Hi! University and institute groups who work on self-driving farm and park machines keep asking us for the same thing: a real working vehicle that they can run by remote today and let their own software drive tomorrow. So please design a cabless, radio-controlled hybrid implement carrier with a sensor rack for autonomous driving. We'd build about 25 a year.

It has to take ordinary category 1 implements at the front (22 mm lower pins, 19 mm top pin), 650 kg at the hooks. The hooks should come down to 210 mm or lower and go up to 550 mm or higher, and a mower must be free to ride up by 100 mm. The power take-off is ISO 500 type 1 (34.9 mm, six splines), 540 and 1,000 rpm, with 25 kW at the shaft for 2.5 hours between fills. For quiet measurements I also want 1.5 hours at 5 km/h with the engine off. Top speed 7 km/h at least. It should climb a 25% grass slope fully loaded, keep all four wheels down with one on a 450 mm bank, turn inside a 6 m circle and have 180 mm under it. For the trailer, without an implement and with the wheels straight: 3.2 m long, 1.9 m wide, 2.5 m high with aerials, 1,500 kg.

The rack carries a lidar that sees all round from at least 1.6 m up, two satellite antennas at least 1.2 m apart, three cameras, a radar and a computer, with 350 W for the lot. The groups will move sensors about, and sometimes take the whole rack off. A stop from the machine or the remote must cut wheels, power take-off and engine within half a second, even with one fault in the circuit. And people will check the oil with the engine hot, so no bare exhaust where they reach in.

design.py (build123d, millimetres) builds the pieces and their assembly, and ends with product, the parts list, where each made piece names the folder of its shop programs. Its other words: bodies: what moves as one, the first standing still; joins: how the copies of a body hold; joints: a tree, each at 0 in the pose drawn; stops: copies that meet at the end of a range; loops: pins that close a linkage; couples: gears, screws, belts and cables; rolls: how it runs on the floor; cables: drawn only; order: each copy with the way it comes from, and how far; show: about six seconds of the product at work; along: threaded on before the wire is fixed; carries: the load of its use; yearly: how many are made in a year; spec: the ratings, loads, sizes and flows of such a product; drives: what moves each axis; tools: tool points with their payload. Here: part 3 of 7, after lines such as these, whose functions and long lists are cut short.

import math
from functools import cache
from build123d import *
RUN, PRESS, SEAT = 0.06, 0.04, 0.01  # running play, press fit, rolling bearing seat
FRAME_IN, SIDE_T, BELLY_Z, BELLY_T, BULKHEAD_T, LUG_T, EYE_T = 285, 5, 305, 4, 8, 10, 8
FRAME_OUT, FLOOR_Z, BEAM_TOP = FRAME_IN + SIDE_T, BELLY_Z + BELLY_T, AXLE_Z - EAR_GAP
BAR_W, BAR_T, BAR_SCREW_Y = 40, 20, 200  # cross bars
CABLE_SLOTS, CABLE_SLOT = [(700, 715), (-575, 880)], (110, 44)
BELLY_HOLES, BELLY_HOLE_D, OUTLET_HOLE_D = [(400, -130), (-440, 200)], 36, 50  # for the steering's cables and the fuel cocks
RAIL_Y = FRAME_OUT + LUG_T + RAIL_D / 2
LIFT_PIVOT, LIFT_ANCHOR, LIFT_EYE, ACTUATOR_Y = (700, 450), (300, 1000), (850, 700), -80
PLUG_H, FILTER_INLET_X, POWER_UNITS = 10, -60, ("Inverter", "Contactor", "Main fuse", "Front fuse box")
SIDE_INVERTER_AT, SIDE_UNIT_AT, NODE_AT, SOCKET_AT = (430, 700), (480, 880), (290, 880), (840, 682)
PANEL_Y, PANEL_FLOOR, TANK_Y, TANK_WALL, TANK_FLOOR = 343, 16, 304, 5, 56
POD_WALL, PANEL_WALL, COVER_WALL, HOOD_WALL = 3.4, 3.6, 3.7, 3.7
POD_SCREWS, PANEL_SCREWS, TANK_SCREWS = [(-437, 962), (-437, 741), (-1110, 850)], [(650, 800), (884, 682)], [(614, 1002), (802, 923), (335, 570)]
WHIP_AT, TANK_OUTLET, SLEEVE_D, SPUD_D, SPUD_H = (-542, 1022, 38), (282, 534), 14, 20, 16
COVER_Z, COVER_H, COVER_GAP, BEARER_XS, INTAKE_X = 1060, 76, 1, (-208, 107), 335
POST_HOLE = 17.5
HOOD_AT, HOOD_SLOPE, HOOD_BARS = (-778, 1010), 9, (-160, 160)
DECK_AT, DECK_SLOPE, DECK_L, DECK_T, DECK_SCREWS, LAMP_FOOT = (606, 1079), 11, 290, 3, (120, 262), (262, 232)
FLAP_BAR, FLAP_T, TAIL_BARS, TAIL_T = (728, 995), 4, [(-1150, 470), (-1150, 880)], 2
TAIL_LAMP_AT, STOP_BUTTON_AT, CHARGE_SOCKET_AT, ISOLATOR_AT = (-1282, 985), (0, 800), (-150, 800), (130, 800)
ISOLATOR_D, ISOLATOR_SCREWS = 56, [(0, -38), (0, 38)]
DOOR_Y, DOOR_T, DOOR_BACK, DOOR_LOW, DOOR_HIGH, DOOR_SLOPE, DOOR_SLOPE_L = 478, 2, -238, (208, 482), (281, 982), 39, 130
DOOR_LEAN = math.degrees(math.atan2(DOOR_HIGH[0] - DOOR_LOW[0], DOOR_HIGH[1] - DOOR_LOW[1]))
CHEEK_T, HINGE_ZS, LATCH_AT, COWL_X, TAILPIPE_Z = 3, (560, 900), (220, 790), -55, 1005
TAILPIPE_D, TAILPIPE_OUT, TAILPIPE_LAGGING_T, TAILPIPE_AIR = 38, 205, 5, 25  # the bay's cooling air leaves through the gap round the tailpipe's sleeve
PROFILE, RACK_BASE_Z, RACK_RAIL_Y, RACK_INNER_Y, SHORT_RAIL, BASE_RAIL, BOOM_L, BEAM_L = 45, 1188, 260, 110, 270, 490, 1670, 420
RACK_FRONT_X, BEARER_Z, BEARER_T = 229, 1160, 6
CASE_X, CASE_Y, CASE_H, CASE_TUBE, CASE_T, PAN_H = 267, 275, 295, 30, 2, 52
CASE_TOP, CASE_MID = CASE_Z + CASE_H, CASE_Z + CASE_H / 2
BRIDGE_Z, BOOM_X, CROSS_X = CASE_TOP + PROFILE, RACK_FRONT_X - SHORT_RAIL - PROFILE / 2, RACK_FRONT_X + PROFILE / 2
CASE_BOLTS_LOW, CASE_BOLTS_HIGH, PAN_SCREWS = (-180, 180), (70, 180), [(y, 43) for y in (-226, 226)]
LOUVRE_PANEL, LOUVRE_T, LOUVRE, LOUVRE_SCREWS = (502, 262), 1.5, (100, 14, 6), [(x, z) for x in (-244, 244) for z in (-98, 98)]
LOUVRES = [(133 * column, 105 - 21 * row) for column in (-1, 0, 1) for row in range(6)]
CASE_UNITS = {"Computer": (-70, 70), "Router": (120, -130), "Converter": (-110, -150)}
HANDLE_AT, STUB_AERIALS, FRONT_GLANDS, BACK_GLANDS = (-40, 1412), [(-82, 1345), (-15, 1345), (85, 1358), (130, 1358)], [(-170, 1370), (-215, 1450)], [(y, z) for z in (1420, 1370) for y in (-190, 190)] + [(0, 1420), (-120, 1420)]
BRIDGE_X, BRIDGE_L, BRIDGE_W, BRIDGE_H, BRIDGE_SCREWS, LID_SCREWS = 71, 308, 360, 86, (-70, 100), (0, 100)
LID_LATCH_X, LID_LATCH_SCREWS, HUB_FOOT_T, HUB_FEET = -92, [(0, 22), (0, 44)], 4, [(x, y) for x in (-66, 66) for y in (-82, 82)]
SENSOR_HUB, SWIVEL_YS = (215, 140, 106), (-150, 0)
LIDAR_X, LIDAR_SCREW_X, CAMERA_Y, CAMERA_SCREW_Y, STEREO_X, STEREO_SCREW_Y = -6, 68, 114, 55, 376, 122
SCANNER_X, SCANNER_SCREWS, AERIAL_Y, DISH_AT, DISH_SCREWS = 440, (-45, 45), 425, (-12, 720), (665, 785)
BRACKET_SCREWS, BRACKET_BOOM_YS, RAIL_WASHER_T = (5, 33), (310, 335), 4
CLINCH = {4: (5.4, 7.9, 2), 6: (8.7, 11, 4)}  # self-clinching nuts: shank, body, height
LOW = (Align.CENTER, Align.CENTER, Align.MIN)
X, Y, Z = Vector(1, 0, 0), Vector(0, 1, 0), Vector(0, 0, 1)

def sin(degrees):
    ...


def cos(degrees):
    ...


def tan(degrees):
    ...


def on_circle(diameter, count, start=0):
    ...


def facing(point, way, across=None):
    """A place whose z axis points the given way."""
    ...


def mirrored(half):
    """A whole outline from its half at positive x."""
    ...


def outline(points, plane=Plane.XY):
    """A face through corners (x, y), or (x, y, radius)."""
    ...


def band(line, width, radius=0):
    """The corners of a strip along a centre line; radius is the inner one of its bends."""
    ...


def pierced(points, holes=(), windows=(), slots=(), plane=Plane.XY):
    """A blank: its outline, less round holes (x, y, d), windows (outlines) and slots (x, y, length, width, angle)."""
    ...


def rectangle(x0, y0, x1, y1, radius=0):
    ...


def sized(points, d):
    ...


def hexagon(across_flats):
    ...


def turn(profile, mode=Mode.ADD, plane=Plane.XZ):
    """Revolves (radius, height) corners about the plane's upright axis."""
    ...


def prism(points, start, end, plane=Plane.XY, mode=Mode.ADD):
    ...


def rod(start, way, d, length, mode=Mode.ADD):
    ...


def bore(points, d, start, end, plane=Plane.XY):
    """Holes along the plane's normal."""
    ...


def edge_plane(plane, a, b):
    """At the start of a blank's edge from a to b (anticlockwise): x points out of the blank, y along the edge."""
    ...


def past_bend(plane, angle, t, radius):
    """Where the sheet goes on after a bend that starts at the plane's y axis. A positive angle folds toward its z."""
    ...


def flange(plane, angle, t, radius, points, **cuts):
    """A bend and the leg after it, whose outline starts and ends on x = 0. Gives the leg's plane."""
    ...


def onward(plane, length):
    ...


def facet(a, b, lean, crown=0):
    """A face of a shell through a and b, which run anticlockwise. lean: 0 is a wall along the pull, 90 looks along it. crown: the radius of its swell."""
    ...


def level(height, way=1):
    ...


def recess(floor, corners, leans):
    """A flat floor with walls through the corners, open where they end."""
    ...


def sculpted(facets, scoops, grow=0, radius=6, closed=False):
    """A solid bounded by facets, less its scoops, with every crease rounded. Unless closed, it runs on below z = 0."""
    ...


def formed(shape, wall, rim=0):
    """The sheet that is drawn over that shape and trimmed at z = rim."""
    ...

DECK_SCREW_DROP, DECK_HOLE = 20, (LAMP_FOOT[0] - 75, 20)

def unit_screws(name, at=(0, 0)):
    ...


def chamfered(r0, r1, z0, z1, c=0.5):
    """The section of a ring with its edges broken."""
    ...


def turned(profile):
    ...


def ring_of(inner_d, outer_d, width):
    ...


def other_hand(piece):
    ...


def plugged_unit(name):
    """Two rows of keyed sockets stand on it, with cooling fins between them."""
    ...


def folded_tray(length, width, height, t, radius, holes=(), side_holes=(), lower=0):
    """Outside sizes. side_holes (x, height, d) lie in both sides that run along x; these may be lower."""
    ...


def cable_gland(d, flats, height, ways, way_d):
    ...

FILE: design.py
# ---------------------------------------------------------------- bodywork: side pieces lie in (x, z, outward)

POD = ([facet((-1050, 900, 100), (-490, 940, 100), 90, 9000),
        facet((-396, 590), (-396, 1040), 6), facet((-396, 1072), (-1160, 934), 8, 4000), facet((-1160, 932), (-1098, 645), 8), facet((-1098, 650), (-396, 590), 8),
        facet((-490, 995, 100), (-1050, 930, 100), 46, 4500), facet((-474, 880, 100), (-484, 995, 100), 54), facet((-1065, 930, 100), (-1040, 840, 100), 52)],
       [[level(42), facet((-1027, 860, 100), (-461, 886, 100), 54)],  # the waist
        [facet((-940, 635), (-905, 686), 12), facet((-905, 686), (-505, 720), 12), facet((-505, 720), (-452, 595), 12)],  # the wheel arch
        recess(PANEL_FLOOR, [(-390, 932), (-457, 942), (-457, 982), (-390, 986)], (8, 8, 8)),
        recess(PANEL_FLOOR, [(-390, 695), (-458, 722), (-458, 760), (-390, 764)], (20, 20, 20)),
        recess(PANEL_FLOOR, [(-1160, 868), (-1090, 872), (-1085, 832), (-1160, 826)], (6, 6, 6)),
        recess(PANEL_FLOOR, [(-505, 1080), (-520, WHIP_AT[1]), (-565, WHIP_AT[1]), (-580, 1080)], (10, 3, 10))])
PANEL_EDGE = [(918, 598), (918, 690), (884, 824), (604, 824), (562, 781), (562, 700), (790, 598)]
PANEL = ([level(52), *(facet(a, b, 8) for a, b in zip(PANEL_EDGE, PANEL_EDGE[1:] + PANEL_EDGE[:1]))],
         [[level(34), facet((570, 745, 52), (785, 745, 52), 50), facet((785, 745, 52), (850, 635, 52), 50)],
          recess(PANEL_FLOOR, [(930, 650), (866, 660), (862, 700), (920, 725)], (15, 15, 15)),
          recess(PANEL_FLOOR, [(672, 830), (668, 780), (630, 780), (630, 830)], (12, 12, 12))])
TANK_SHOULDER = facet((790, 952, 160), (320, 968, 160), 48)
TANK = ([facet((300, 700, 160), (780, 930, 160), 90, 9000), facet((312, 985), (244, 505), 2), facet((808, 998), (325, 1068), 2, 5000), facet((860, 835), (808, 998), 2), facet((320, 505), (874, 826), 2), facet((244, 505), (320, 505), 2),
         TANK_SHOULDER, facet((826, 835, 160), (792, 950, 160), 22), facet((264, 630, 160), (600, 790, 160), 49)],
        [[facet((554, 650), (554, 788), 2), facet((554, 788), (598, 832), 2), facet((598, 832), (874, 832), 2)],
         [facet((520, 1050), (500, 1034), 2), facet((500, 1034), (415, 1046), 2), facet((415, 1046), (385, 1075), 2)],  # room for a hand behind the rail
         recess(TANK_FLOOR, [(644, 1040), (640, 974), (586, 974), (588, 1040)], (8, 4, 30)),
         recess(TANK_FLOOR, [(880, 890), (778, 893), (770, 958), (880, 964)], (8, 4, 6))])
FILLER = facing(TANK_SHOULDER[0], TANK_SHOULDER[1], (320 - 790, 968 - 952, 0)) * Pos(170, -68, 0)
SHELL_Y = FRAME_IN - 6

COVER = ([level(COVER_H), facet((598, -SHELL_Y), (598, SHELL_Y), 12), facet((598, SHELL_Y), (-335, SHELL_Y), 6), facet((-335, SHELL_Y), (-335, -SHELL_Y), 12), facet((-335, -SHELL_Y), (598, -SHELL_Y), 6),
          facet((440, -SHELL_Y, COVER_H), (440, SHELL_Y, COVER_H), 78), facet((598, 235, COVER_H), (-335, 235, COVER_H), 58), facet((-335, -235, COVER_H), (598, -235, COVER_H), 58),
          facet((-270, SHELL_Y, COVER_H), (-270, -SHELL_Y, COVER_H), 60)],
         [[facet((150, -SHELL_Y, 42), (598, -SHELL_Y, 28), 87), facet((150, -SHELL_Y, 42), (215, -160, 42), 50), facet((215, -160, 42), (598, -150, 28), 45)],
          [facet((598, SHELL_Y, 28), (150, SHELL_Y, 42), 87), facet((215, 160, 42), (150, SHELL_Y, 42), 50), facet((598, 150, 28), (215, 160, 42), 45)]])
HOOD_SHELL = ([level(COVER_H), facet((378, -SHELL_Y), (378, SHELL_Y), 10), facet((378, SHELL_Y), (-372, SHELL_Y), 6), facet((-372, SHELL_Y), (-372, -SHELL_Y), 10), facet((-372, -SHELL_Y), (378, -SHELL_Y), 6),
               facet((250, -SHELL_Y, COVER_H), (250, SHELL_Y, COVER_H), 66), facet((378, 228, 66), (-372, 228, 66), 50, 4000), facet((-372, -228, 66), (378, -228, 66), 50, 4000),
               facet((-200, SHELL_Y, COVER_H), (-200, -SHELL_Y, COVER_H), 74)],
              [[level(62), facet((378, -80, 62), (-372, -110, 62), 50), facet((-372, 110, 62), (378, 80, 62), 50)]])
WHIP = facing((WHIP_AT[0], WHIP_AT[1] - (WHIP_AT[2] - PANEL_FLOOR) * tan(3), WHIP_AT[2]), (0, cos(3), sin(3))) * Pos(0, 0, POD_WALL)
STUB_X, STUB_FLOOR = -120, 62


@cache
def make_right_pod():
    with BuildPart() as pod:
        formed(POD, POD_WALL)
        bore(POD_SCREWS, 9, PANEL_FLOOR - 1, PANEL_FLOOR + 5)
        bore([(0, 0)], 8.5, -6, 1, Plane(WHIP))
    return pod.part


@cache
def make_left_pod():
    return other_hand(make_right_pod())


@cache
def make_right_panel():
    with BuildPart() as panel:
        formed(PANEL, PANEL_WALL)
        bore(PANEL_SCREWS, 9, PANEL_FLOOR - 1, PANEL_FLOOR + 5)
    return panel.part


@cache
def make_left_panel():
    return other_hand(make_right_panel())


def tank_fixings(grow):
    """A tube for each bolt's sleeve, and a pocket for the lowest bolt's head"""
    bore(TANK_SCREWS, SLEEVE_D + 0.5 + 2 * grow, 0, TANK_FLOOR)
    turn([(0, TANK_FLOOR - grow), (16 + grow, TANK_FLOOR - grow, 3 + grow), (23 + grow, 130), (0, 130)], Mode.SUBTRACT, Plane((*TANK_SCREWS[2], 0), X, -Y))


@cache
def tank_outside():
    with BuildPart() as outside:
        add(sculpted(*TANK, radius=9, closed=True))
        tank_fixings(0)
    return outside.part


@cache
def tank_shell():
    with BuildPart() as room:
        add(sculpted(*TANK, -TANK_WALL, radius=9, closed=True))
        tank_fixings(TANK_WALL)
    with BuildPart() as tank:
        add(tank_outside())
        add(room.part, mode=Mode.SUBTRACT)
        bore([TANK_OUTLET], SPUD_D, 0, TANK_WALL)
    return tank.part


@cache
def make_right_tank():
    with BuildPart() as tank:
        add(tank_shell())
        bore([(0, 0)], 50, -TANK_WALL - 1, 1, Plane(FILLER))
    return tank.part


@cache
def make_left_tank():  # the two hold 43 litres; only one cock is open at a time, so that none runs over into the other on a slope
    return other_hand(make_right_tank())


@cache
def make_filler_cap():
    with BuildPart() as cap:
        turn([(0, -14), (25, -14), (25, 0), (52, 0), (52, 8), (46, 10), (46, 15), (52, 15), (50, 36, 6), (0, 38)])
        prism([(-48, 30), (48, 30), (42, 54, 8), (-42, 54, 8)], -13, 13, Plane.XZ)
        rod((0, 0, 50), Z, 24, 6)
    return cap.part


@cache
def make_tank_pad():
    return ring_of(SLEEVE_D + 0.2, 30, TANK_Y - FRAME_OUT)


@cache
def make_tank_sleeve():  # the bolt clamps it, and not the tank
    return ring_of(9, SLEEVE_D, TANK_Y - FRAME_OUT + TANK_FLOOR)


@cache
def make_tank_spud():
    return turned([(5, -TANK_WALL), (SPUD_D / 2, -TANK_WALL), (SPUD_D / 2, 0), (18, 0), (18, 4), (13, 5), (13, SPUD_H), (7, SPUD_H), (7, 2), (5, 2)])


COCK_L = 76


@cache
def make_fuel_cock():
    return turned([(3.5, -12), (7, -12), (7, 0), (12, 0), (12, 8), (19, 8), (19, 52, 3), (8, 52), (8, COCK_L), (3.5, COCK_L)])


@cache
def make_top_cover():
    with BuildPart() as cover:
        formed(COVER, COVER_WALL, COVER_GAP)
        bore([(x, y) for x in BEARER_XS for y in (-BAR_SCREW_Y, BAR_SCREW_Y)], POST_HOLE, COVER_H - 1, COVER_H + 5)
        bore([(INTAKE_X, 0)], 50, COVER_H - 1, COVER_H + 5)
        bore([(-240, 0)], 24, COVER_H - 1, COVER_H + 5)  # for the rack's cable
    return cover.part


@cache
def make_hood():
    with BuildPart() as hood:
        formed(HOOD_SHELL, HOOD_WALL, COVER_GAP)
        bore([(x, y) for x in HOOD_BARS for y in (-BAR_SCREW_Y, BAR_SCREW_Y)], POST_HOLE, COVER_H - 1, COVER_H + 5)
        bore([(STUB_X, 0)], 12.5, STUB_FLOOR - 1, STUB_FLOOR + 5)
    return hood.part


COVER_POST = [*chamfered(5.5, 11, 0, COVER_H)[:6], (POST_HOLE / 2 - 0.25, COVER_H), (POST_HOLE / 2 - 0.25, COVER_H + COVER_WALL), (6, COVER_H + COVER_WALL), (5.5, COVER_H + COVER_WALL - 0.5)]
BEARER_SPACER = chamfered(5.5, 15, 0, BEARER_Z - COVER_Z - COVER_H - COVER_WALL)


@cache
def make_cover_post():  # its neck passes through the plastic, so that the screw clamps metal
    return turned(COVER_POST)


@cache
def make_bearer_spacer():
    return turned(BEARER_SPACER)


@cache
def make_intake_cowl():
    return turned([(0, -16), (25, -16), (25, 0), (96, 0), (96, 5), (76, 7), (76, 22), (82, 22), (82, 32, 6), (0, 36)])


@cache
def make_intake_hose():  # from the cowl to the air filter
    start, end, level_z = Vector(INTAKE_X, 0, COVER_Z + COVER_H), Vector(SIDE_UNIT_AT[0] + FILTER_INLET_X, FRAME_IN - 88, SIDE_UNIT_AT[1] + 74), COVER_Z + 6
    with BuildPart() as hose:
        with BuildLine() as path:
            FilletPolyline(start, (start.X, start.Y, level_z), (end.X, end.Y, level_z), end, radius=40)
        with BuildSketch(Plane(start)):
            Circle(28)
            Circle(23.7, mode=Mode.SUBTRACT)
        sweep(path=path.line)
    return hose.part


@cache
def make_beacon():
    return turned([(0, -14), (6, -14), (6, 0), (30, 0), (30, 22, 6), (6, 26), (5, 70), (0, 70)])


@cache
def make_whip_aerial():
    return turned([(0, -12), (4, -12), (4, 0), (8, 0), (8, 6), (5, 10), (4, 70), (2.5, 74), (2, 300), (3.5, 302), (3.5, 310), (0, 310)])


@cache
def make_magnet_aerial():
    return turned([(0, 0), (25, 0), (25, 6), (8, 16), (5, 40), (5, 120), (7, 122), (7, 190), (2, 196), (2, 425), (0, 425)])


@cache
def make_deck():
    y, ear = FRAME_IN - DECK_T - 4, 180
    edge = [(0, -y), (DECK_L, -y), (DECK_L, -ear), (DECK_L - 58, -ear, 12), (DECK_L - 58, ear, 12), (DECK_L, ear), (DECK_L, y), (0, y)]
    with BuildPart() as deck:
        extrude(pierced(edge, [(x, way * LAMP_FOOT[1], d) for way in (-1, 1) for x, d in ((LAMP_FOOT[0], 9), DECK_HOLE)]), DECK_T)
        for a, b in (((0, -y), (DECK_L, -y)), ((DECK_L, y), (0, y))):
            flange(edge_plane(Plane.XY, a, b), -90, DECK_T, 4, [(0, 0), (30, 0, 5), (30, DECK_L, 5), (0, DECK_L)], holes=[(DECK_SCREW_DROP - 4, abs(x - a[0]), 9) for x in DECK_SCREWS])
        for a, b in (edge[1:3], edge[5:7]):  # a lip stiffens each lamp's ear
            flange(edge_plane(Plane.XY, a, b), -90, DECK_T, 4, [(0, 0), (18, 0, 4), (18, y - ear, 4), (0, y - ear)])
    return deck.part


@cache
def make_flap():
    edge = [(-278, 640, 10), (ACTUATOR_Y - 54, 640), (ACTUATOR_Y - 54, 830, 20), (ACTUATOR_Y + 68, 830, 20), (ACTUATOR_Y + 68, 640), (200, 640, 20), (278, 900), (278, 1046), (-278, 1046)]
    with BuildPart() as flap:
        extrude(pierced(edge, [hole for way in (-1, 1) for hole in ((way * BAR_SCREW_Y, FLAP_BAR[1], 11), (way * LAMP_FOOT[1], 1020, 16))]), FLAP_T)
    return flap.part


@cache
def make_tail_panel():
    holes = [*((y, z, 11) for _, z in TAIL_BARS for y in (-BAR_SCREW_Y, BAR_SCREW_Y)), (*STOP_BUTTON_AT, 22.3), (*CHARGE_SOCKET_AT, 22.3),
             (*ISOLATOR_AT, ISOLATOR_D + 1), *((ISOLATOR_AT[0] + y, ISOLATOR_AT[1] + z, 6.6) for y, z in ISOLATOR_SCREWS)]
    with BuildPart() as panel:
        extrude(pierced(rectangle(1 - FRAME_IN, 400, FRAME_IN - 1, 945, 6), holes, slots=[(y, 540 + 26 * row, 130, 8, 0) for y in (-160, 0, 160) for row in range(8)]), TAIL_T)
    return panel.part


LAMP_PIVOT_H, LAMP_LEG = 32, 24


@cache
def make_lamp_bracket():
    with BuildPart() as bracket:
        extrude(pierced([(LAMP_LEG - 4, -17), (LAMP_LEG - 4, 17), (-15, 17, 6), (-15, -17, 6)], [(0, 0, 9)]), 3)
        flange(onward(Plane.XY, LAMP_LEG - 4), 90, 3, 4, [(0, -17), (42, -17, 14), (42, 17, 14), (0, 17)], holes=[(LAMP_PIVOT_H - 7, 0, 9)])
    return bracket.part


FRONT_LAMP_HEAD, TAIL_LAMP_HEAD = (20, 50), (80, -40)


def work_lamp(head):
    """It shines along x and swivels about y."""
    x, z = head
    with BuildPart() as lamp:
        prism(rectangle(-47, z - 47, 47, z + 47, 20), x, x + 72, Plane.YZ)
        fillet(lamp.faces().sort_by(Axis.X)[0].edges(), 16)
        with Locations(*[(x + 22, y, z + 10 * k) for k in range(-3, 4) for y in (-47, 47)]):
            Box(56, 14, 4, mode=Mode.SUBTRACT)
        with Locations(*[(x, y, z + 10 * k) for k in range(-3, 4) for y in (-28, 28)]):
            Box(16, 42, 4, mode=Mode.SUBTRACT)
        prism(rectangle(-38, z - 38, 38, z + 38, 13), x + 67, x + 72, Plane.YZ, Mode.SUBTRACT)
        prism(band([(0, 0), (x + 24, z * 0.7)], 24), -8, 8, Plane.XZ)
        rod((0, -8, 0), Y, 28, 16)
        rod((0, -8, 0), Y, 8, 16, Mode.SUBTRACT)
    return lamp.part


@cache
def make_front_lamp():
    return work_lamp(FRONT_LAMP_HEAD)


@cache
def make_tail_lamp():
    return work_lamp(TAIL_LAMP_HEAD)


@cache
def make_lamp_lens():
    with BuildPart() as lens:
        prism(rectangle(-38, -38, 38, 38, 13), 67, 70, Plane.YZ)
        with Locations(Plane.YZ.offset(70)), GridLocations(22, 22, 3, 3):
            Cone(9, 6, 1.5, align=LOW)
    return lens.part


DOOR_R = 3
DOOR_TOP_EDGE = edge_plane(Plane.XY, DOOR_HIGH, (DOOR_BACK, DOOR_HIGH[1]))
DOOR_SHOULDER = past_bend(DOOR_TOP_EDGE, -DOOR_SLOPE, DOOR_T, DOOR_R)
DOOR_LEDGE = past_bend(onward(DOOR_SHOULDER, DOOR_SLOPE_L), DOOR_SLOPE - 90, DOOR_T, DOOR_R)
DOOR_VENTS, COWL_W, COWL_TOP = (-56, 723), 104, 1056
COWL_WINDOW_R = TAILPIPE_D / 2 + TAILPIPE_LAGGING_T + TAILPIPE_AIR
COWL_WINDOW_TOP, COWL_SCREWS = (TAILPIPE_Z + COWL_WINDOW_R - DOOR_SHOULDER.origin.Y) / cos(DOOR_SLOPE), [(102, 0), (38, -61), (38, 61)]  # up the shoulder, and along it


def door(exhaust):
    top, low = DOOR_HIGH[0] - DOOR_BACK, DOOR_LOW[0] - DOOR_BACK
    corners = [(DOOR_BACK, DOOR_LOW[1]), DOOR_LOW, DOOR_HIGH, (DOOR_BACK, DOOR_HIGH[1])]
    latch = rectangle(LATCH_AT[0] - 14, LATCH_AT[1] - 48, LATCH_AT[0] + 14, LATCH_AT[1] + 48, 3)
    cowl = DOOR_HIGH[0] - COWL_X
    with BuildPart() as skin:
        extrude(pierced(corners, windows=[latch]), DOOR_T)
        flange(DOOR_TOP_EDGE, -DOOR_SLOPE, DOOR_T, DOOR_R, [(0, 0), (DOOR_SLOPE_L, -4), (DOOR_SLOPE_L, top - 4), (0, top)],
               holes=[(u, cowl + v, CLINCH[4][0]) for u, v in COWL_SCREWS if exhaust], slots=[(u, cowl + v, 56, 6, 90) for u in (50, 72) for v in (-110, 110)])
        if exhaust:  # the tailpipe's window runs through the bend
            prism(rectangle(COWL_X - COWL_WINDOW_R, TAILPIPE_Z - COWL_WINDOW_R, COWL_X + COWL_WINDOW_R, TAILPIPE_Z, 6), -10, DOOR_T, mode=Mode.SUBTRACT)
            prism(rectangle(-10, cowl - COWL_WINDOW_R, COWL_WINDOW_TOP, cowl + COWL_WINDOW_R, 6), 0, DOOR_T, DOOR_SHOULDER, Mode.SUBTRACT)
        flange(onward(DOOR_SHOULDER, DOOR_SLOPE_L), DOOR_SLOPE - 90, DOOR_T, DOOR_R, rectangle(0, -4, 48, top - 4))
        sill = flange(edge_plane(Plane.XY, *corners[:2]), -30, DOOR_T, DOOR_R, [(0, 0), (58, 0), (58, low - 8), (0, low)])
        flange(onward(sill, 58), -15, DOOR_T, DOOR_R, [(0, 0), (88, 0), (88, low - 18), (0, low - 8)])
        for a, b in (corners[1:3], (corners[3], corners[0])):
            flange(edge_plane(Plane.XY, a, b), -45, DOOR_T, DOOR_R, [(0, 0), (22, 8), (22, math.dist(a, b) - 8), (0, math.dist(a, b))])
        with BuildSketch():
            if exhaust:
                with Locations(DOOR_VENTS), GridLocations(47, 22, 6, 20):
                    SlotOverall(38, 6)
                with Locations((DOOR_BACK + 27, DOOR_VENTS[1])), GridLocations(0, 22, 1, 20):
                    SlotOverall(18, 6)
            else:  # 0.1 m2 for the cooling air
                with Locations((0, DOOR_VENTS[1])), GridLocations(98, 22, 4, 20):
                    SlotOverall(92, 16)
        extrude(amount=DOOR_T, mode=Mode.SUBTRACT)
    return skin.part


@cache
def make_right_door():
    return door(True)


@cache
def make_left_door():
    return other_hand(door(False))


def shoulder_at(z):
    """How far out the door's sloping shoulder lies at that height."""
    start = DOOR_SHOULDER.from_local_coords((0, 0, DOOR_T))
    return start.Z - (z - start.Y) * tan(DOOR_SLOPE)


COWL_BACK = shoulder_at(COWL_TOP - 5) + DOOR_T / cos(DOOR_SLOPE)


@cache
def make_exhaust_cowl():
    """It lies with x along the vehicle, y inward and z up."""
    half, length, drop = COWL_W / 2 - 5, 96, 74
    with BuildPart() as cowl:
        extrude(outline(rectangle(-half, -length, half, 0)), DOOR_T)
        flange(edge_plane(Plane.XY, (half, -length), (half, 0)), -90, DOOR_T, DOOR_R, [(0, 0), (drop, 16, 5), (drop, length - drop * tan(DOOR_SLOPE)), (0, length)])
        flange(edge_plane(Plane.XY, (-half, 0), (-half, -length)), -90, DOOR_T, DOOR_R, [(0, 0), (drop, drop * tan(DOOR_SLOPE)), (drop, length - 16, 5), (0, length)])
    return cowl.part


@cache
def make_cowl_frame():
    window = [(2, COWL_WINDOW_R), (COWL_WINDOW_TOP, COWL_WINDOW_R, 6), (COWL_WINDOW_TOP, -COWL_WINDOW_R, 6), (2, -COWL_WINDOW_R)]
    with BuildPart() as frame:
        extrude(pierced([*rectangle(2, -69, 110, 69, 5), *window], sized(COWL_SCREWS, 4.5)), DOOR_T)
    return frame.part


HINGE_SCREW_Y, STRIKER_Y, DOOR_SWING, PAWL_TRAVEL = DOOR_Y - 36, DOOR_Y - 34, 90, 20
HINGE_AXIS = (-25, -25 + DOOR_R * (2 * sin(45) - 1))  # from the door's rear edge: in the plane of its fold
FRONT_CHEEK_L = math.dist(DOOR_LOW, DOOR_HIGH)
STRIKER_AT = (LATCH_AT[1] - DOOR_LOW[1]) / cos(DOOR_LEAN)


@cache
def make_back_cheek():
    edge = [(FRAME_OUT, 372), (384, 372), (442, 432), (DOOR_Y - 3, 486), (DOOR_Y - 3, 980), (392, 1082), (FRAME_OUT, 1082)]
    with BuildPart() as cheek:
        extrude(pierced(edge, [(HINGE_SCREW_Y, z + v, CLINCH[6][0]) for z in HINGE_ZS for v in (-18, 18)]), CHEEK_T)
    return cheek.part


@cache
def make_front_cheek():
    with BuildPart() as cheek:
        extrude(pierced(rectangle(FRAME_OUT, 0, DOOR_Y - 3, FRONT_CHEEK_L), [(STRIKER_Y, STRIKER_AT, CLINCH[6][0])]), CHEEK_T)
    return cheek.part


@cache
def make_door_hinge():  # the frame's leaf, with the pin and a lug that ends the swing
    u, w = HINGE_AXIS
    stop = 45 + DOOR_SWING
    with BuildPart() as hinge:
        prism(rectangle(-4, -45, 0, -27), -30, 30, Plane.XZ)
        prism([(u, w + 2.5), (u, w - 2.5), (-4, -34), (-4, -28)], -10, 10, Plane.XZ)
        prism([(u, w), *((u + 9.8 * cos(a), w + 9.8 * sin(a)) for a in (stop, stop + 45))], -10, 10, Plane.XZ)
        rod((u, -10, w), Y, 12, 20)
        rod((u, -30, w), Y, 6, 60)
        bore([(v, HINGE_SCREW_Y - DOOR_Y) for v in (-18, 18)], 6.6, -4, 0, Plane.YZ)
    return hinge.part


@cache
def make_hinge_leaf():  # lies under the door's folded edge
    u, w = HINGE_AXIS
    with BuildPart() as leaf:
        prism([(u + (along + off) * cos(45), w + (along - off) * sin(45)) for along, off in rectangle(0, 0, 28, 4)], -30, 30, Plane.XZ)
        rod((u, -30, w), Y, 12, 60)
        rod((u, -10.1, w), Y, 14, 20.2, Mode.SUBTRACT)
        rod((u, -30, w), Y, 6 + RUN, 60, Mode.SUBTRACT)
    return leaf.part


@cache
def make_door_latch():
    with BuildPart() as latch:
        prism(rectangle(-18, -53, 18, 53, 5), DOOR_T, DOOR_T + 4)
        prism(rectangle(-11, -44, 11, 24, 3), DOOR_T + 3, DOOR_T + 4, mode=Mode.SUBTRACT)
        rod((0, 37, DOOR_T + 4), Z, 16, 2)
        prism(rectangle(-13.9, -47.9, 13.9, 47.9, 3), -20, DOOR_T)
        prism(mirrored([(14.5, -0.1), (14.5, -1), (13, -8)]), -30, 30, Plane.XZ)
        prism(rectangle(-10, -8, 10, 8), -30.95, -20)  # closes on the striker
        prism(rectangle(-10.05, 12, 10.05, 24 + PAWL_TRAVEL), -20, -8, mode=Mode.SUBTRACT)
        prism(rectangle(-12.05, 12, 12.05, 24 + PAWL_TRAVEL), -12.05, -8, mode=Mode.SUBTRACT)
    return latch.part


@cache
def make_door_pawl():  # hooks behind the striker
    with BuildPart() as pawl:
        prism([(24, -8.05), (24, -43), (-10, -43), (-10, -40), (-6, -37.6), (12, -37.6), (12, -8.05)], -10, 10, Plane.YZ)
        prism(rectangle(-12, 12, 12, 24), -12, -8.05)
    return pawl.part


# ---------------------------------------------------------------- sensor rack

def profile_section():
    """45 x 45 with four slots of 10: the outline and the corner voids."""
    h = PROFILE / 2
    side = [(h, -h, 2), (h, -5), (h - 4, -5), (h - 4, -11), (h - 10, -11), (h - 15, -6), (h - 15, 6), (h - 10, 11), (h - 4, 11), (h - 4, 5), (h, 5)]
    quarter = [(1, 0), (0, 1), (-1, 0), (0, -1)]
    return ([(p[0] * c - p[1] * s, p[0] * s + p[1] * c, *p[2:]) for c, s in quarter for p in side],
            [rectangle(x - 3.5, y - 3.5, x + 3.5, y + 3.5) for x in (-17, 17) for y in (-17, 17)])


def slotted_rail(start, end, tapped_ends=(), upright=(), level_holes=()):
    """A rail along x. upright and level_holes: (x, d) of holes across it."""
    edge, voids = profile_section()
    with BuildPart() as rail:
        extrude(pierced(edge, [(0, 0, 8.5)], voids, plane=Plane.YZ.offset(start)), end - start)
        for x in tapped_ends:
            rod((x, 0, 0), X if x == start else -X, 10, 30, Mode.SUBTRACT)
        for holes, way in ((upright, Z), (level_holes, Y)):
            for x, d in holes:
                rod(X * x - way * PROFILE, way, d, 2 * PROFILE, Mode.SUBTRACT)
    return rail.part


RAIL_JOINTS = (-RACK_RAIL_Y, -RACK_INNER_Y, RACK_INNER_Y, RACK_RAIL_Y)
CAMERA_SCREWS = [way * CAMERA_Y + v for way in (-1, 1) for v in (-CAMERA_SCREW_Y, CAMERA_SCREW_Y)]
BEAM_SCREWS = (-197, 197)  # the cameras slide between them
AERIAL_SCREWS = [way * AERIAL_Y + v for way in (-1, 1) for v in (-26, 26)]


@cache
def make_base_rail():
    return slotted_rail(RACK_FRONT_X - BASE_RAIL, RACK_FRONT_X, [RACK_FRONT_X], [(x, 9) for x in CASE_BOLTS_LOW])


@cache
def make_top_rail():
    ends = (RACK_FRONT_X - SHORT_RAIL, RACK_FRONT_X)
    return slotted_rail(*ends, ends, [(x, 9) for x in CASE_BOLTS_HIGH])


@cache
def make_short_rail():
    return slotted_rail(0, SHORT_RAIL, (0, SHORT_RAIL))


@cache
def make_cross_rail():
    return slotted_rail(-RACK_RAIL_Y - PROFILE / 2, RACK_RAIL_Y + PROFILE / 2, level_holes=[(y, 11) for y in RAIL_JOINTS])


@cache
def make_boom():
    return slotted_rail(-BOOM_L / 2, BOOM_L / 2, level_holes=[*((y, 11) for y in RAIL_JOINTS), *((y, 9) for y in AERIAL_SCREWS)])


@cache
def make_camera_beam():
    return slotted_rail(-BEAM_L / 2, BEAM_L / 2, upright=[(y, 9) for y in BEAM_SCREWS])


@cache
def make_slot_nut():
    """For slot 10: the rail's face is z = 0, and the slot runs along x."""
    with BuildPart() as nut:
        prism(mirrored([(4.8, -1), (4.8, -4), (10.5, -4), (10.5, -9.8)]), -10, 10, Plane.YZ)
        bore([(0, 0)], 8, -10, 0)
    return nut.part


@cache
def make_rack_bearer():
    y, rise = RACK_RAIL_Y + PROFILE / 2 - 10, RACK_BASE_Z + PROFILE / 2 - BEARER_Z - BEARER_T - 10
    with BuildPart() as bearer:
        extrude(pierced(rectangle(-18, -y, 18, y), [(0, v, 11) for v in (-BAR_SCREW_Y, BAR_SCREW_Y)]), BEARER_T)
        for a, b in (((-18, -y), (18, -y)), ((18, y), (-18, y))):
            flange(edge_plane(Plane.XY, a, b), 90, BEARER_T, 10, [(0, 0), (rise + 18, 0, 15), (rise + 18, 36, 15), (0, 36)], holes=[(rise, 18, 9)])
    return bearer.part


def case_tube(length):
    """A mitred tube along x, whose long side is at +z."""
    h = CASE_TUBE / 2
    extrude(pierced(rectangle(-h, -h, h, h, 2), windows=[rectangle(4 - h, 4 - h, h - 4, h - 4)], plane=Plane.YZ), length, both=True)
    for way in (-1, 1):
        split(bisect_by=Plane((way * (length / 2 - h), 0, 0), z_dir=(-way, 0, 1)))


@cache
def make_case_rail():
    with BuildPart() as tube:
        case_tube(2 * CASE_X)
        bore([(x, 0) for x in sorted({*CASE_BOLTS_LOW, *CASE_BOLTS_HIGH})], 9, -CASE_TUBE, CASE_TUBE)
    return tube.part


@cache
def make_case_post():
    with BuildPart() as tube:
        case_tube(CASE_H)
        bore([(z, x - CASE_X + CASE_TUBE / 2) for x, z in LOUVRE_SCREWS if x > 0], 4, CASE_TUBE / 2 - 4, CASE_TUBE, Plane.XZ)
    return tube.part


CASE_IN, CASE_SKIN_X = CASE_Y - CASE_TUBE, CASE_X - CASE_T
CASE_WALL_H = CASE_H - 2 * CASE_T - 2 * PAN_H


def case_pan(holes):
    x = CASE_SKIN_X - CASE_T - 3
    with BuildPart() as pan:
        extrude(pierced(rectangle(-x, -CASE_IN, x, CASE_IN), holes), CASE_T)
        for a, b in (((x, -CASE_IN), (x, CASE_IN)), ((-x, CASE_IN), (-x, -CASE_IN))):
            flange(edge_plane(Plane.XY, a, b), 90, CASE_T, 3, rectangle(0, 0, PAN_H - CASE_T - 3, 2 * CASE_IN),
                   holes=[(h - CASE_T - 3, CASE_IN + y, CLINCH[4][0]) for y, h in PAN_SCREWS if a[0] > 0])  # earthing points
    return pan.part


@cache
def make_case_floor():
    return case_pan(sized([p for name, at in CASE_UNITS.items() for p in unit_screws(name, at)], 6.6))


@cache
def make_case_roof():
    return case_pan([(RISER_X, 0, ROOF_GLAND_D + 0.2)])


RISER_X, RISER_D, BRIDGE_HOLE = 40, 30, (40, 28)  # the cables' way from the case up to the bridge
ROOF_GLAND_D, ROOF_WAYS = 25, on_circle(10, 3, 60)


def case_wall(holes, windows=()):
    with BuildPart() as wall:
        extrude(pierced(rectangle(-CASE_IN, CASE_MID - CASE_WALL_H / 2, CASE_IN, CASE_MID + CASE_WALL_H / 2), holes, windows), CASE_T)
    return wall.part


@cache
def make_case_front():
    y, z = HANDLE_AT
    return case_wall([*sized(STUB_AERIALS, 6.5), *sized(FRONT_GLANDS, 16.2)], [rectangle(y - 80, z - 30, y + 80, z + 30, 4)])


@cache
def make_case_back():
    return case_wall(sized(BACK_GLANDS, 16.2))


@cache
def make_louvre_panel():
    (width, height), (length, depth, rise) = LOUVRE_PANEL, LOUVRE
    with BuildPart() as hood:
        prism([(-depth / 2, -2), (depth / 2, -2), (depth / 2, 0), (-depth / 2, rise)], -length / 2, length / 2, Plane.YZ)
        for way in (-1, 1):
            split(bisect_by=Plane((way * length / 2, 0, 0), z_dir=(-way, 0, -1)))
    with BuildPart() as panel:
        extrude(pierced(rectangle(-width / 2, -height / 2, width / 2, height / 2), sized(LOUVRE_SCREWS, 4.5)), LOUVRE_T)
        with Locations(*[(x, y, LOUVRE_T) for x, y in LOUVRES]):
            add(hood.part)
        with Locations(*LOUVRES):
            add(hood.part, mode=Mode.SUBTRACT)
    return panel.part


@cache
def make_case_handle():
    with BuildPart() as handle:
        prism(rectangle(-92, -40, 92, 40, 8), 0, 4)
        prism(rectangle(-79.9, -29.9, 79.9, 29.9, 4), -26, 0)
        prism(mirrored([(80.5, -CASE_T - 0.1), (80.5, -3), (79, -10)]), -20, 20, Plane.XZ)
        prism([(-26, 4), (-26, -6), (-8, -23), (26, -23), (26, -6), (14, -6), (14, 4)], -74, 74, Plane.YZ, Mode.SUBTRACT)
    return handle.part


@cache
def make_gland():
    with BuildPart() as gland:
        turn([(0, -12), (8, -12), (8, 0), (10, 0), (10, 22, 4), (0, 22)])
        prism(hexagon(22), 0, 5)
        bore([(0, 0)], 10, -12, 22)
    return gland.part


@cache
def make_roof_gland():
    return cable_gland(ROOF_GLAND_D, 30, 26, ROOF_WAYS, 6)


@cache
def make_roof_nut():
    return hex_nut(ROOF_GLAND_D, 5)


@cache
def make_plug_sleeve():
    return turned([(9.5, 0), (15, 0), (15, 16), (13, 18), (13, 26), (15, 28), (15, 44), (12, 48), (12, 62), (9, 80), (4, 80), (4, 18), (9.5, 18)])


@cache
def make_stub_aerial():
    with BuildPart() as aerial:
        turn([(0, -8), (3, -8), (3, 0), (5, 0), (5, 12), (6, 12), (6, 38), (0, 38)])
        rod((0, -5, 34), (-0.25, 1, 0), 12, 150)
    return aerial.part


@cache
def make_computer():
    return plugged_unit("Computer")


@cache
def make_router():
    return plugged_unit("Router")


LID_SCREW_Z = BRIDGE_H - 12

@cache
def make_bridge_box():
    holes = [*((x, y, 9) for x in BRIDGE_SCREWS for y in (-RACK_INNER_Y, RACK_INNER_Y)), (RISER_X - BRIDGE_X, 0, RISER_D)]
    with BuildPart() as box:
        folded_tray(BRIDGE_L, BRIDGE_W, BRIDGE_H, CASE_T, 3, holes, [*((x, LID_SCREW_Z, CLINCH[4][0]) for x in LID_SCREWS), (0, *BRIDGE_HOLE), *((LID_LATCH_X, z, 4.5) for _, z in LID_LATCH_SCREWS)], lower=2)
    return box.part


@cache
def make_bridge_lid():
    x, y = BRIDGE_L / 2, BRIDGE_W / 2 - 2
    with BuildPart() as lid:
        extrude(pierced(rectangle(-x, -y, x, y), [(LIDAR_X - BRIDGE_X + u, v, CLINCH[6][0]) for u, v in HUB_FEET]), CASE_T)
        for a, b in (((-x, -y), (x, -y)), ((x, y), (-x, y))):
            flange(edge_plane(Plane.XY, a, b), -90, CASE_T, 2, rectangle(0, 0, 18, BRIDGE_L), holes=[(BRIDGE_H - LID_SCREW_Z - 2, abs(u - a[0]), 4.5) for u in LID_SCREWS])
    return lid.part


@cache
def make_lid_latch():  # shut, and one solid with its keeper
    with BuildPart() as latch:
        prism(rectangle(-13, 14, 13, 52, 3), 0, 5)
        prism([(12, 5), (54, 5), (54, 14, 5), (30, 12), (8, 8)], -9, 9, Plane((0, 0, 0), Y, X))
        extrude(pierced(rectangle(-14, 36, 14, 82, 5), windows=[rectangle(-11, 39, 11, 79, 2)], plane=Plane.XY.offset(6)), 3)
        prism(rectangle(-9, 70, 9, 80), CASE_T, 11)
        bore(LID_LATCH_SCREWS, 4, 0, 5)
    return latch.part


@cache
def make_swivel():  # spare, for a sensor's arm; its halves are one solid
    half = PROFILE / 2
    with BuildPart() as swivel:
        prism([(-half, 0), (half, 0), (half, 58, 20), (-half, 58, 20)], -half, half, Plane.YZ)
        for way in (-1, 1):
            prism(rectangle(-half, 12, half, 58), way * 11, way * 12, Plane.YZ, Mode.SUBTRACT)
            rod((way * half, 0, 36), X * -way, 22, 2, Mode.SUBTRACT)
            prism([(y, z + 36) for y, z in hexagon(6)], way * half, way * (half - 6), Plane.YZ, Mode.SUBTRACT)
        bore([(0, 0)], 9, 0, 6)
        bore([(0, 0)], 16, 6, 58)
    return swivel.part


@cache
def make_sensor_hub():
    length, width, height = SENSOR_HUB
    with BuildPart() as hub:
        prism(rectangle(-length / 2, -width / 2, length / 2, width / 2, 6), 0, height)
        extrude(pierced(rectangle(-78, -92, 78, 92, 8), sized(HUB_FEET, 6.6)), HUB_FOOT_T)
        prism(rectangle(-37, -84, 37, 84), HUB_FOOT_T, 12)
        for way in (-1, 1):
            rod((-length / 2, way * 40, 70), -X, 22, 16)
        bore([(-LIDAR_SCREW_X, 0), (LIDAR_SCREW_X, 0)], 5, height - 12, height)
    return hub.part


@cache
def make_lidar():
    with BuildPart() as lidar:
        extrude(pierced(rectangle(-78, -30, 78, 30, 20), [(x, 0, 5.5) for x in (-LIDAR_SCREW_X, LIDAR_SCREW_X)]), 4)
        prism([(x, y, 8) for x, y in on_circle(124, 5, 18)], 0, 66)
        turn([(0, 66), (56, 66), (62, 72), (62, 78), (59, 78), (59, 102), (15, 102), (15, 162), (58, 162), (58, 184, 5), (0, 187)])
        for x, y in on_circle(92, 5, 54):
            rod((x, y, 38), (x, y, 0), 34, 10, Mode.SUBTRACT)
            rod((x, y, 38), (x, y, 0), 20, 3)
    return lidar.part


@cache
def make_lidar_head():
    return turned(rectangle(15 + RUN / 2, 102.2, 57.5, 161.8))


CAMERA_FRONT = 112


@cache
def make_camera():
    with BuildPart() as camera:
        extrude(pierced(rectangle(-22, -68, 22, 68, 4), [(0, v, 9) for v in (-CAMERA_SCREW_Y, CAMERA_SCREW_Y)]), 6)
        prism(rectangle(-22, -25, 22, 25), 6, 16)
        prism(rectangle(-42, 14, 42, 88, 16), -112, CAMERA_FRONT - 22, Plane.YZ)
    with BuildPart() as shield:
        prism([(-46, 22), (-46, 92, 20), (46, 92, 20), (46, 22), (42, 22), (42, 88, 16), (-42, 88, 16), (-42, 22)], -118, CAMERA_FRONT + 22, Plane.YZ)
        split(bisect_by=Plane((CAMERA_FRONT + 22, 0, 80), z_dir=(-1, 0, 0.8)))
        add(camera.part)
        for x in (-25, 25):
            rod((x, -48, 40), Y, 7, 96)
    return shield.part


@cache
def make_camera_bezel():
    with BuildPart() as bezel:
        prism(rectangle(-42, 14, 42, 88, 16), CAMERA_FRONT - 22, CAMERA_FRONT, Plane.YZ)
        bore([(0, 51)], 52, CAMERA_FRONT - 8, CAMERA_FRONT, Plane.YZ)
        bore([(y, 51 + z) for y, z in on_circle(76, 4, 42)], 6, CAMERA_FRONT - 2, CAMERA_FRONT, Plane.YZ)
    return bezel.part


@cache
def make_camera_window():
    return turned(rectangle(0, 0, 26, 5))


@cache
def make_puck_aerial():
    return turned([(0, 0), (22, 0), (22, 10), (38, 14), (38, 22, 6), (0, 30)])


STEREO_REACH = STEREO_X - CROSS_X - PROFILE / 2


@cache
def make_stereo_bracket():
    t, half, foot = 3, 62, 142
    with BuildPart() as bracket:
        prism(band([(-foot, t / 2), (-half - 32, t / 2), (-half, STEREO_REACH - t / 2), (half, STEREO_REACH - t / 2), (half + 32, t / 2), (foot, t / 2)], t, 4), -20, 20, Plane.XZ)
        bore([(y, 0) for y in (-STEREO_SCREW_Y, STEREO_SCREW_Y)], 9, 0, t)
        bore([(-30, 0), (30, 0)], 6.6, STEREO_REACH - t, STEREO_REACH)
    return bracket.part


@cache
def make_stereo_camera():
    with BuildPart() as camera:
        prism([(0, -50, 4), (76, -50, 6), (76, -14, 6), (58, 0), (52, 36, 6), (0, 36, 4)], -95, 95, Plane.XZ)
        prism(rectangle(36, -62, 80, 20), 8, 40, mode=Mode.SUBTRACT)
        bore([(-68, -32), (68, -32)], 24, 68, 80, Plane.YZ)
        bore([(58, 18)], 26, 46, 80, Plane.YZ)
        bore([(-30, 0), (30, 0)], 6, 0, 12, Plane.YZ)
    return camera.part


SCANNER_TOP = Pos(22, 0, 108) * Rot(0, 10, 0)


@cache
def make_scanner():
    with BuildPart() as scanner:
        prism([(-72, 127, 6), (-80, 60, 70), (-20, 22, 40), (90, 22, 60), (122, 96, 6)], -82, 82, Plane.XZ)
        split(bisect_by=Plane(SCANNER_TOP), keep=Keep.BOTTOM)
        prism([(-72, 0), (48, 0), (20, 100, 8), (-46, 100, 8)], -96, 96, Plane.XZ)
        prism([(-67, 10, 3), (41, 10, 3), (17, 94, 6), (-43, 94, 6)], -98, 98, Plane.XZ)  # side covers and their screws
        for x, z in ((-36, 86), (10, 86), (33, 17), (-13, 15), (-59, 17)):
            rod((x, -100, z), Y, 7, 200)
        extrude(pierced(rectangle(-72, -124, 64, 124, 6), [(x, y, 9) for x in SCANNER_SCREWS for y in (-RACK_INNER_Y, RACK_INNER_Y)]), 6)
        rod((-14, -98, 36), -Y, 28, 36)
    return scanner.part


@cache
def make_scanner_dome():
    return turned([(0, 0), (82, 0), (82, 4), (79, 5), (77, 122, 6), (0, 124)])


@cache
def make_dish_plate():
    x, y = DISH_AT[0] - BOOM_X, DISH_AT[1]
    with BuildPart() as plate:
        extrude(pierced([(-22, y - 75, 4), (x + 30, y - 45, 20), (x + 30, y + 45, 20), (22, y + 85, 4), (-22, y + 85, 4)], [*((0, v, 9) for v in DISH_SCREWS), (x, y, 16.5)]), 5)
    return plate.part


DISH_PLUG, DISH_PLUG_WAY = Vector(44, 37, 25), Vector(0.6, 0.6, -0.5).normalized()


@cache
def make_gnss_dish():
    with BuildPart() as dish:
        turn([(0, -195), (8, -195), (8, 0), (18, 0), (18, 14), (52, 16), (62, 34), (98, 46), (99, 49), (97, 49), (97, 51), (101, 51), (101, 55), (97, 55), (94, 61, 6), (60, 73, 200), (0, 76)])
        rod(DISH_PLUG - DISH_PLUG_WAY * 6, DISH_PLUG_WAY, 14, 26)
    return dish.part


@cache
def make_rod_aerial():
    with BuildPart() as aerial:
        turn([(0, -78), (8, -78), (8, -52), (17, -52), (17, 40), (13, 44), (13, 62), (11, 62), (10, 135), (11, 135), (11, 150), (0, 150)])  # ends below the lidar's view
        prism(rectangle(-21.5, -36, -10, 36), -18, 18)
        bore([(-26, 0), (26, 0)], 8, -21.5, -10, Plane.YZ)
    return aerial.part


@cache
def make_radio():
    return turned([(0, -16), (8, -16), (8, 0), (11, 0), (11, -18), (20, -20), (20, -130), (22, -130), (22, -160), (12, -176), (0, -176)])


@cache
def make_flat_aerial():
    with BuildPart() as aerial:
        prism(rectangle(-68, -14, 68, 14, 5), 0, 8)
    return aerial.part


@cache
def make_boom_bracket():
    """In the corner between the boom's front (x = 0) and a top rail's outside (y = 0)."""
    start, side = BOOM_X + PROFILE / 2, RACK_RAIL_Y + PROFILE / 2
    with BuildPart() as bracket:
        prism(band([(92, 1.5), (1.5, 1.5), (1.5, 68)], 3, 4), -19, 19)
        bore([(x - start, 0) for x in BRACKET_SCREWS], 9, -3, 0, Plane.XZ)
        bore([(y - side, 0) for y in BRACKET_BOOM_YS], 9, 0, 3, Plane.YZ)
    return bracket.part


# ---------------------------------------------------------------- standard fasteners

@cache
def cap_screw(d, length):  # ISO 4762
    head, key = {3: (5.5, 2.5), 4: (7, 3), 5: (8.5, 4), 6: (10, 5), 8: (13, 6), 10: (16, 8), 12: (18, 10)}[d]
    with BuildPart() as screw:
        turn([(0, -length), (d * 0.44, -length), (d / 2, d * 0.06 - length), (d / 2, 0), (head / 2, 0), (head / 2, d * 0.9), (head / 2 - d * 0.1, d), (0, d)])
        prism(hexagon(key), d * 0.45, d, mode=Mode.SUBTRACT)
    return screw.part


@cache
def button_screw(d, length):  # ISO 7380
    head, key = {4: (7.6, 2.5), 6: (10.5, 4), 8: (14, 5), 10: (17.5, 6)}[d]
    with BuildPart() as screw:
        turn([(0, -length), (d * 0.44, -length), (d / 2, d * 0.06 - length), (d / 2, 0), (head / 2, 0), (head / 2, d * 0.08), (head * 0.42, d * 0.32), (key * 0.6, d * 0.55), (0, d * 0.55)])
        prism(hexagon(key), d * 0.2, d, mode=Mode.SUBTRACT)
    return screw.part


FLATS = {6: 10, 8: 13, 10: 16, 12: 18, 14: 21, 16: 24, 22: 27, 25: 30}


@cache
def hex_bolt(d, length):  # ISO 4017
    with BuildPart() as bolt:
        prism(hexagon(FLATS[d]), 0, {6: 4, 8: 5.3, 10: 6.4, 12: 7.5, 14: 8.8}[d])
        turn([(0, -length), (d / 2 - 0.6, -length), (d / 2, 0.6 - length), (d / 2, 0), (0, 0)])
    return bolt.part


@cache
def set_screw(d, length):  # ISO 4026
    with BuildPart() as screw:
        turn([(0, -length), (d / 2 - 0.6, -length), (d / 2, 0.6 - length), (d / 2, 0), (0, 0)])
        prism(hexagon(d / 2), -d / 2, 0, mode=Mode.SUBTRACT)
    return screw.part


@cache
def hex_nut(d, height):
    with BuildPart() as nut:
        extrude(pierced(hexagon(FLATS[d]), [(0, 0, d)]), height)
    return nut.part


@cache
def make_wide_washer():  # ISO 7093
    return ring_of(8.4, 24, 2)


def clinch_nut(d):
    shank, body, height = CLINCH[d]
    return turned([(d / 2, -0.9), (shank / 2, -0.9), (shank / 2, 0), (body / 2, 0), (body / 2, height), (d / 2, height)])


@cache
def make_cheek_nut():
    return clinch_nut(6)


@cache
def make_lid_nut():
    return clinch_nut(4)


@cache
def make_cowl_nut():
    return clinch_nut(4)


@cache
def make_pan_nut():
    return clinch_nut(4)


@cache
def make_foot_nut():
    return clinch_nut(6)


@cache
def make_grease_nipple():  # DIN 71412 A
    with BuildPart() as nipple:
        turn([(0, -8), (4, -8), (4, 3), (2.4, 5), (2.4, 7), (3.25, 8), (2, 11), (0, 11)])
        prism(hexagon(9), 0, 3)
    return nipple.part


@cache
def make_pivot_nipple():
    return make_grease_nipple()


@cache
def make_large_washer():  # ISO 7093
    return ring_of(10.5, 30, 2.5)


@cache
def make_rail_washer():  # DIN 6340; it bridges the profile's slot and bears on the walls beside it
    return ring_of(10.5, 28, RAIL_WASHER_T)


@cache
def make_hook_bolt():
    return turned([(0, -55), (6.4, -55), (7, -54.4), (7, 0), (16, 0), (16, 8, 4), (0, 9)])


@cache
def make_hook_washer():  # ISO 7089
    return ring_of(15, 28, 2.5)


def grommet(hole, sheet):
    """For a sheet that stands on z = 0; its barbed lip is pushed through from above."""
    r = hole / 2
    return turned([(r - 1.5, -2.5), (r - 0.5, -2.5), (r + 0.8, 0), (r, 0), (r, sheet), (r + 3, sheet), (r + 3, sheet + 1.5), (r - 1.5, sheet + 1.5)])


@cache
def make_deck_grommet():
    return grommet(DECK_HOLE[1], DECK_T)


@cache
def make_bridge_grommet():
    return grommet(BRIDGE_HOLE[1], CASE_T)


@cache
def make_belly_grommet():
    return grommet(BELLY_HOLE_D, BELLY_T)


@cache
def make_fuel_grommet():
    return grommet(OUTLET_HOLE_D, SIDE_T)


@cache
def make_slot_grommet():  # lines the slot for a wheel motor's cable
    length, width = CABLE_SLOT
    with BuildPart() as lining:
        for grow, low, high, mode in ((0.8, -2, 0, Mode.ADD), (0, 0, SIDE_T, Mode.ADD), (3, SIDE_T, SIDE_T + 1.5, Mode.ADD), (-1.5, -2, SIDE_T + 1.5, Mode.SUBTRACT)):
            with BuildSketch(Plane.XY.offset(low)):
                SlotOverall(length + 2 * grow, width + 2 * grow, rotation=90)
            extrude(amount=high - low, mode=mode)
    return lining.part


@cache
def make_riser_grommet():
    return grommet(RISER_D, CASE_T)


@cache
def make_panel_nut():
    return hex_nut(22, 4)


SCREWS = {  # standard, thread, length (a nut's height)
    "Arch screw": ("ISO7380", 6, 8), "Lug bolt": ("ISO4017", 10, 16), "Bar bolt": ("ISO4017", 10, 25), "Journal bolt": ("ISO4017", 12, 30), "Ring screw": ("ISO4762", 8, 25), "Rack bolt": ("ISO4017", 10, 20),
    "Kingpin screw": ("ISO4026", 8, 10), "Gear screw": ("ISO4762", 10, 80), "Tie screw": ("ISO4762", 6, 130), "Brake screw": ("ISO4762", 5, 45),
    "Encoder screw": ("ISO4762", 3, 8), "Cap screw": ("ISO4762", 5, 20), "Phase screw": ("ISO4762", 5, 16), "Wheel bolt": ("ISO4017", 14, 30), "Eye nut": ("ISO4032", 12, 10.8),
    "Hook nut": ("ISO4032", 14, 12.8), "Mount bolt": ("ISO4017", 10, 16), "Generator screw": ("ISO4762", 10, 35), "Gearbox screw": ("ISO4762", 10, 100), "Bay bolt": ("ISO4017", 8, 16), "Frame nut": ("ISO4032", 8, 6.8),
    "Inverter screw": ("ISO4762", 6, 30), "Belly screw": ("ISO7380", 6, 12), "Box screw": ("ISO4762", 4, 12), "Isolator screw": ("ISO4762", 6, 10), "Loop clamp screw": ("ISO4762", 6, 45), "Shield screw": ("ISO7380", 6, 10),
    "Side unit screw": ("ISO4762", 6, 16), "Plate unit screw": ("ISO4762", 6, 16), "Plate screw": ("ISO4762", 10, 25), "Board screw": ("ISO4762", 3, 8), "Panel screw": ("ISO7380", 8, 16),
    "Tank bolt": ("ISO4017", 8, 85), "Cover bolt": ("ISO4017", 10, 130), "Hood screw": ("ISO7380", 10, 100), "Deck bolt": ("ISO4017", 8, 16), "Flap screw": ("ISO7380", 10, 20),
    "Tail screw": ("ISO7380", 10, 20), "Bracket bolt": ("ISO4017", 8, 16), "Bracket nut": ("ISO7040", 8, 9.2), "Lamp bolt": ("ISO4017", 8, 16), "Hinge screw": ("ISO4762", 6, 12),
    "Striker": ("ISO4017", 6, 40), "Whip nut": ("ISO4035", 8, 4), "Beacon nut": ("ISO4035", 12, 6), "Tab screw": ("ISO7380", 8, 16), "Base joint screw": ("ISO7380", 10, 70),
    "Top joint screw": ("ISO7380", 10, 70), "Case screw": ("ISO7380", 8, 90), "Case nut": ("ISO7040", 8, 9.2), "Louvre screw": ("ISO7380", 4, 8),
    "Cowl screw": ("ISO7380", 4, 8), "Pan screw": ("ISO7380", 4, 6), "Latch screw": ("ISO7380", 4, 6), "Swivel screw": ("ISO7380", 8, 16), "Case unit screw": ("ISO4762", 6, 12),
    "Gland nut": ("ISO4035", 16, 8), "Stub nut": ("ISO4035", 6, 3.2), "Bridge screw": ("ISO7380", 8, 12), "Lid screw": ("ISO7380", 4, 8), "Hub screw": ("ISO4762", 6, 12),
    "Lidar screw": ("ISO4762", 5, 12), "Camera screw": ("ISO4762", 8, 16), "Beam screw": ("ISO4762", 8, 100), "Stereo screw": ("ISO4762", 6, 12), "Stereo bracket screw": ("ISO7380", 8, 12), "Scanner screw": ("ISO7380", 8, 16),
    "Guard screw": ("ISO4762", 6, 25), "Guard nut": ("ISO4032", 6, 5.2), "Dish screw": ("ISO7380", 8, 16), "Dish nut": ("ISO4035", 16, 8), "Aerial screw": ("ISO7380", 8, 55), "Boom screw": ("ISO7380", 8, 12)}


def standard(name):
    kind, d, length = SCREWS[name]
    return {"ISO4017": hex_bolt, "ISO4762": cap_screw, "ISO7380": button_screw, "ISO4026": set_screw}.get(kind, hex_nut)(d, length)


# ---------------------------------------------------------------- where each copy stands

SIDES = (-1, 1)  # right, left
CORNERS = [(end, side) for end in (1, -1) for side in SIDES]
FLIP = Rot(180, 0, 0)


def outward(side, y):
    """For pieces drawn in (x, z, outward); the left ones are mirrored."""
    return facing(Y * side * y, Y * side, X * -side)


def plates(inner, t, middle=0):
    """A pair of like plates, drawn in (x, z), either side of a middle."""
    return [outward(-1, inner - middle), outward(-1, -inner - t - middle)]


def across(x):
    """For plates drawn in (y, z)."""
    return Plane.YZ.offset(x).location


def on_sides(points, y, way=1, sides=SIDES):
    """At (x, z) on both sides, looking outward (1) or inward (-1)."""
    return [facing((x, side * y, z), Y * side * way, X) for side in sides for x, z in points]


def up(points, z):
    return [Pos(x, y, z) for x, y in points]


def down(points, z):
    return [Pos(x, y, z) * FLIP for x, y in points]


def within(frames, places):
    return [frame * place for frame in frames for place in places]


def reflected(place):
    plane = Plane(place)
    return facing(plane.origin - Y * 2 * plane.origin.Y, plane.z_dir - Y * 2 * plane.z_dir.Y)


def pair(place):
    return [place, reflected(place)]


def rail_ends(line):
    return [facing((a[0], side * RAIL_Y, a[1]), (a[0] - b[0], 0, a[1] - b[1])) for side in SIDES for a, b in (line[:2], line[:-3:-1])]


def lug_places(lugs):
    return [facing((x, side * FRAME_OUT, z), Y * side, X * way) for side in SIDES for x, z, way in lugs]


def bar_ends(bars):
    return [bar * facing(Y * side * FRAME_OUT, Y * side) for bar in bars for side in SIDES]


def bar_tops(bars, over):
    return within(bars, up([(0, -BAR_SCREW_Y), (0, BAR_SCREW_Y)], BAR_T / 2 + over))
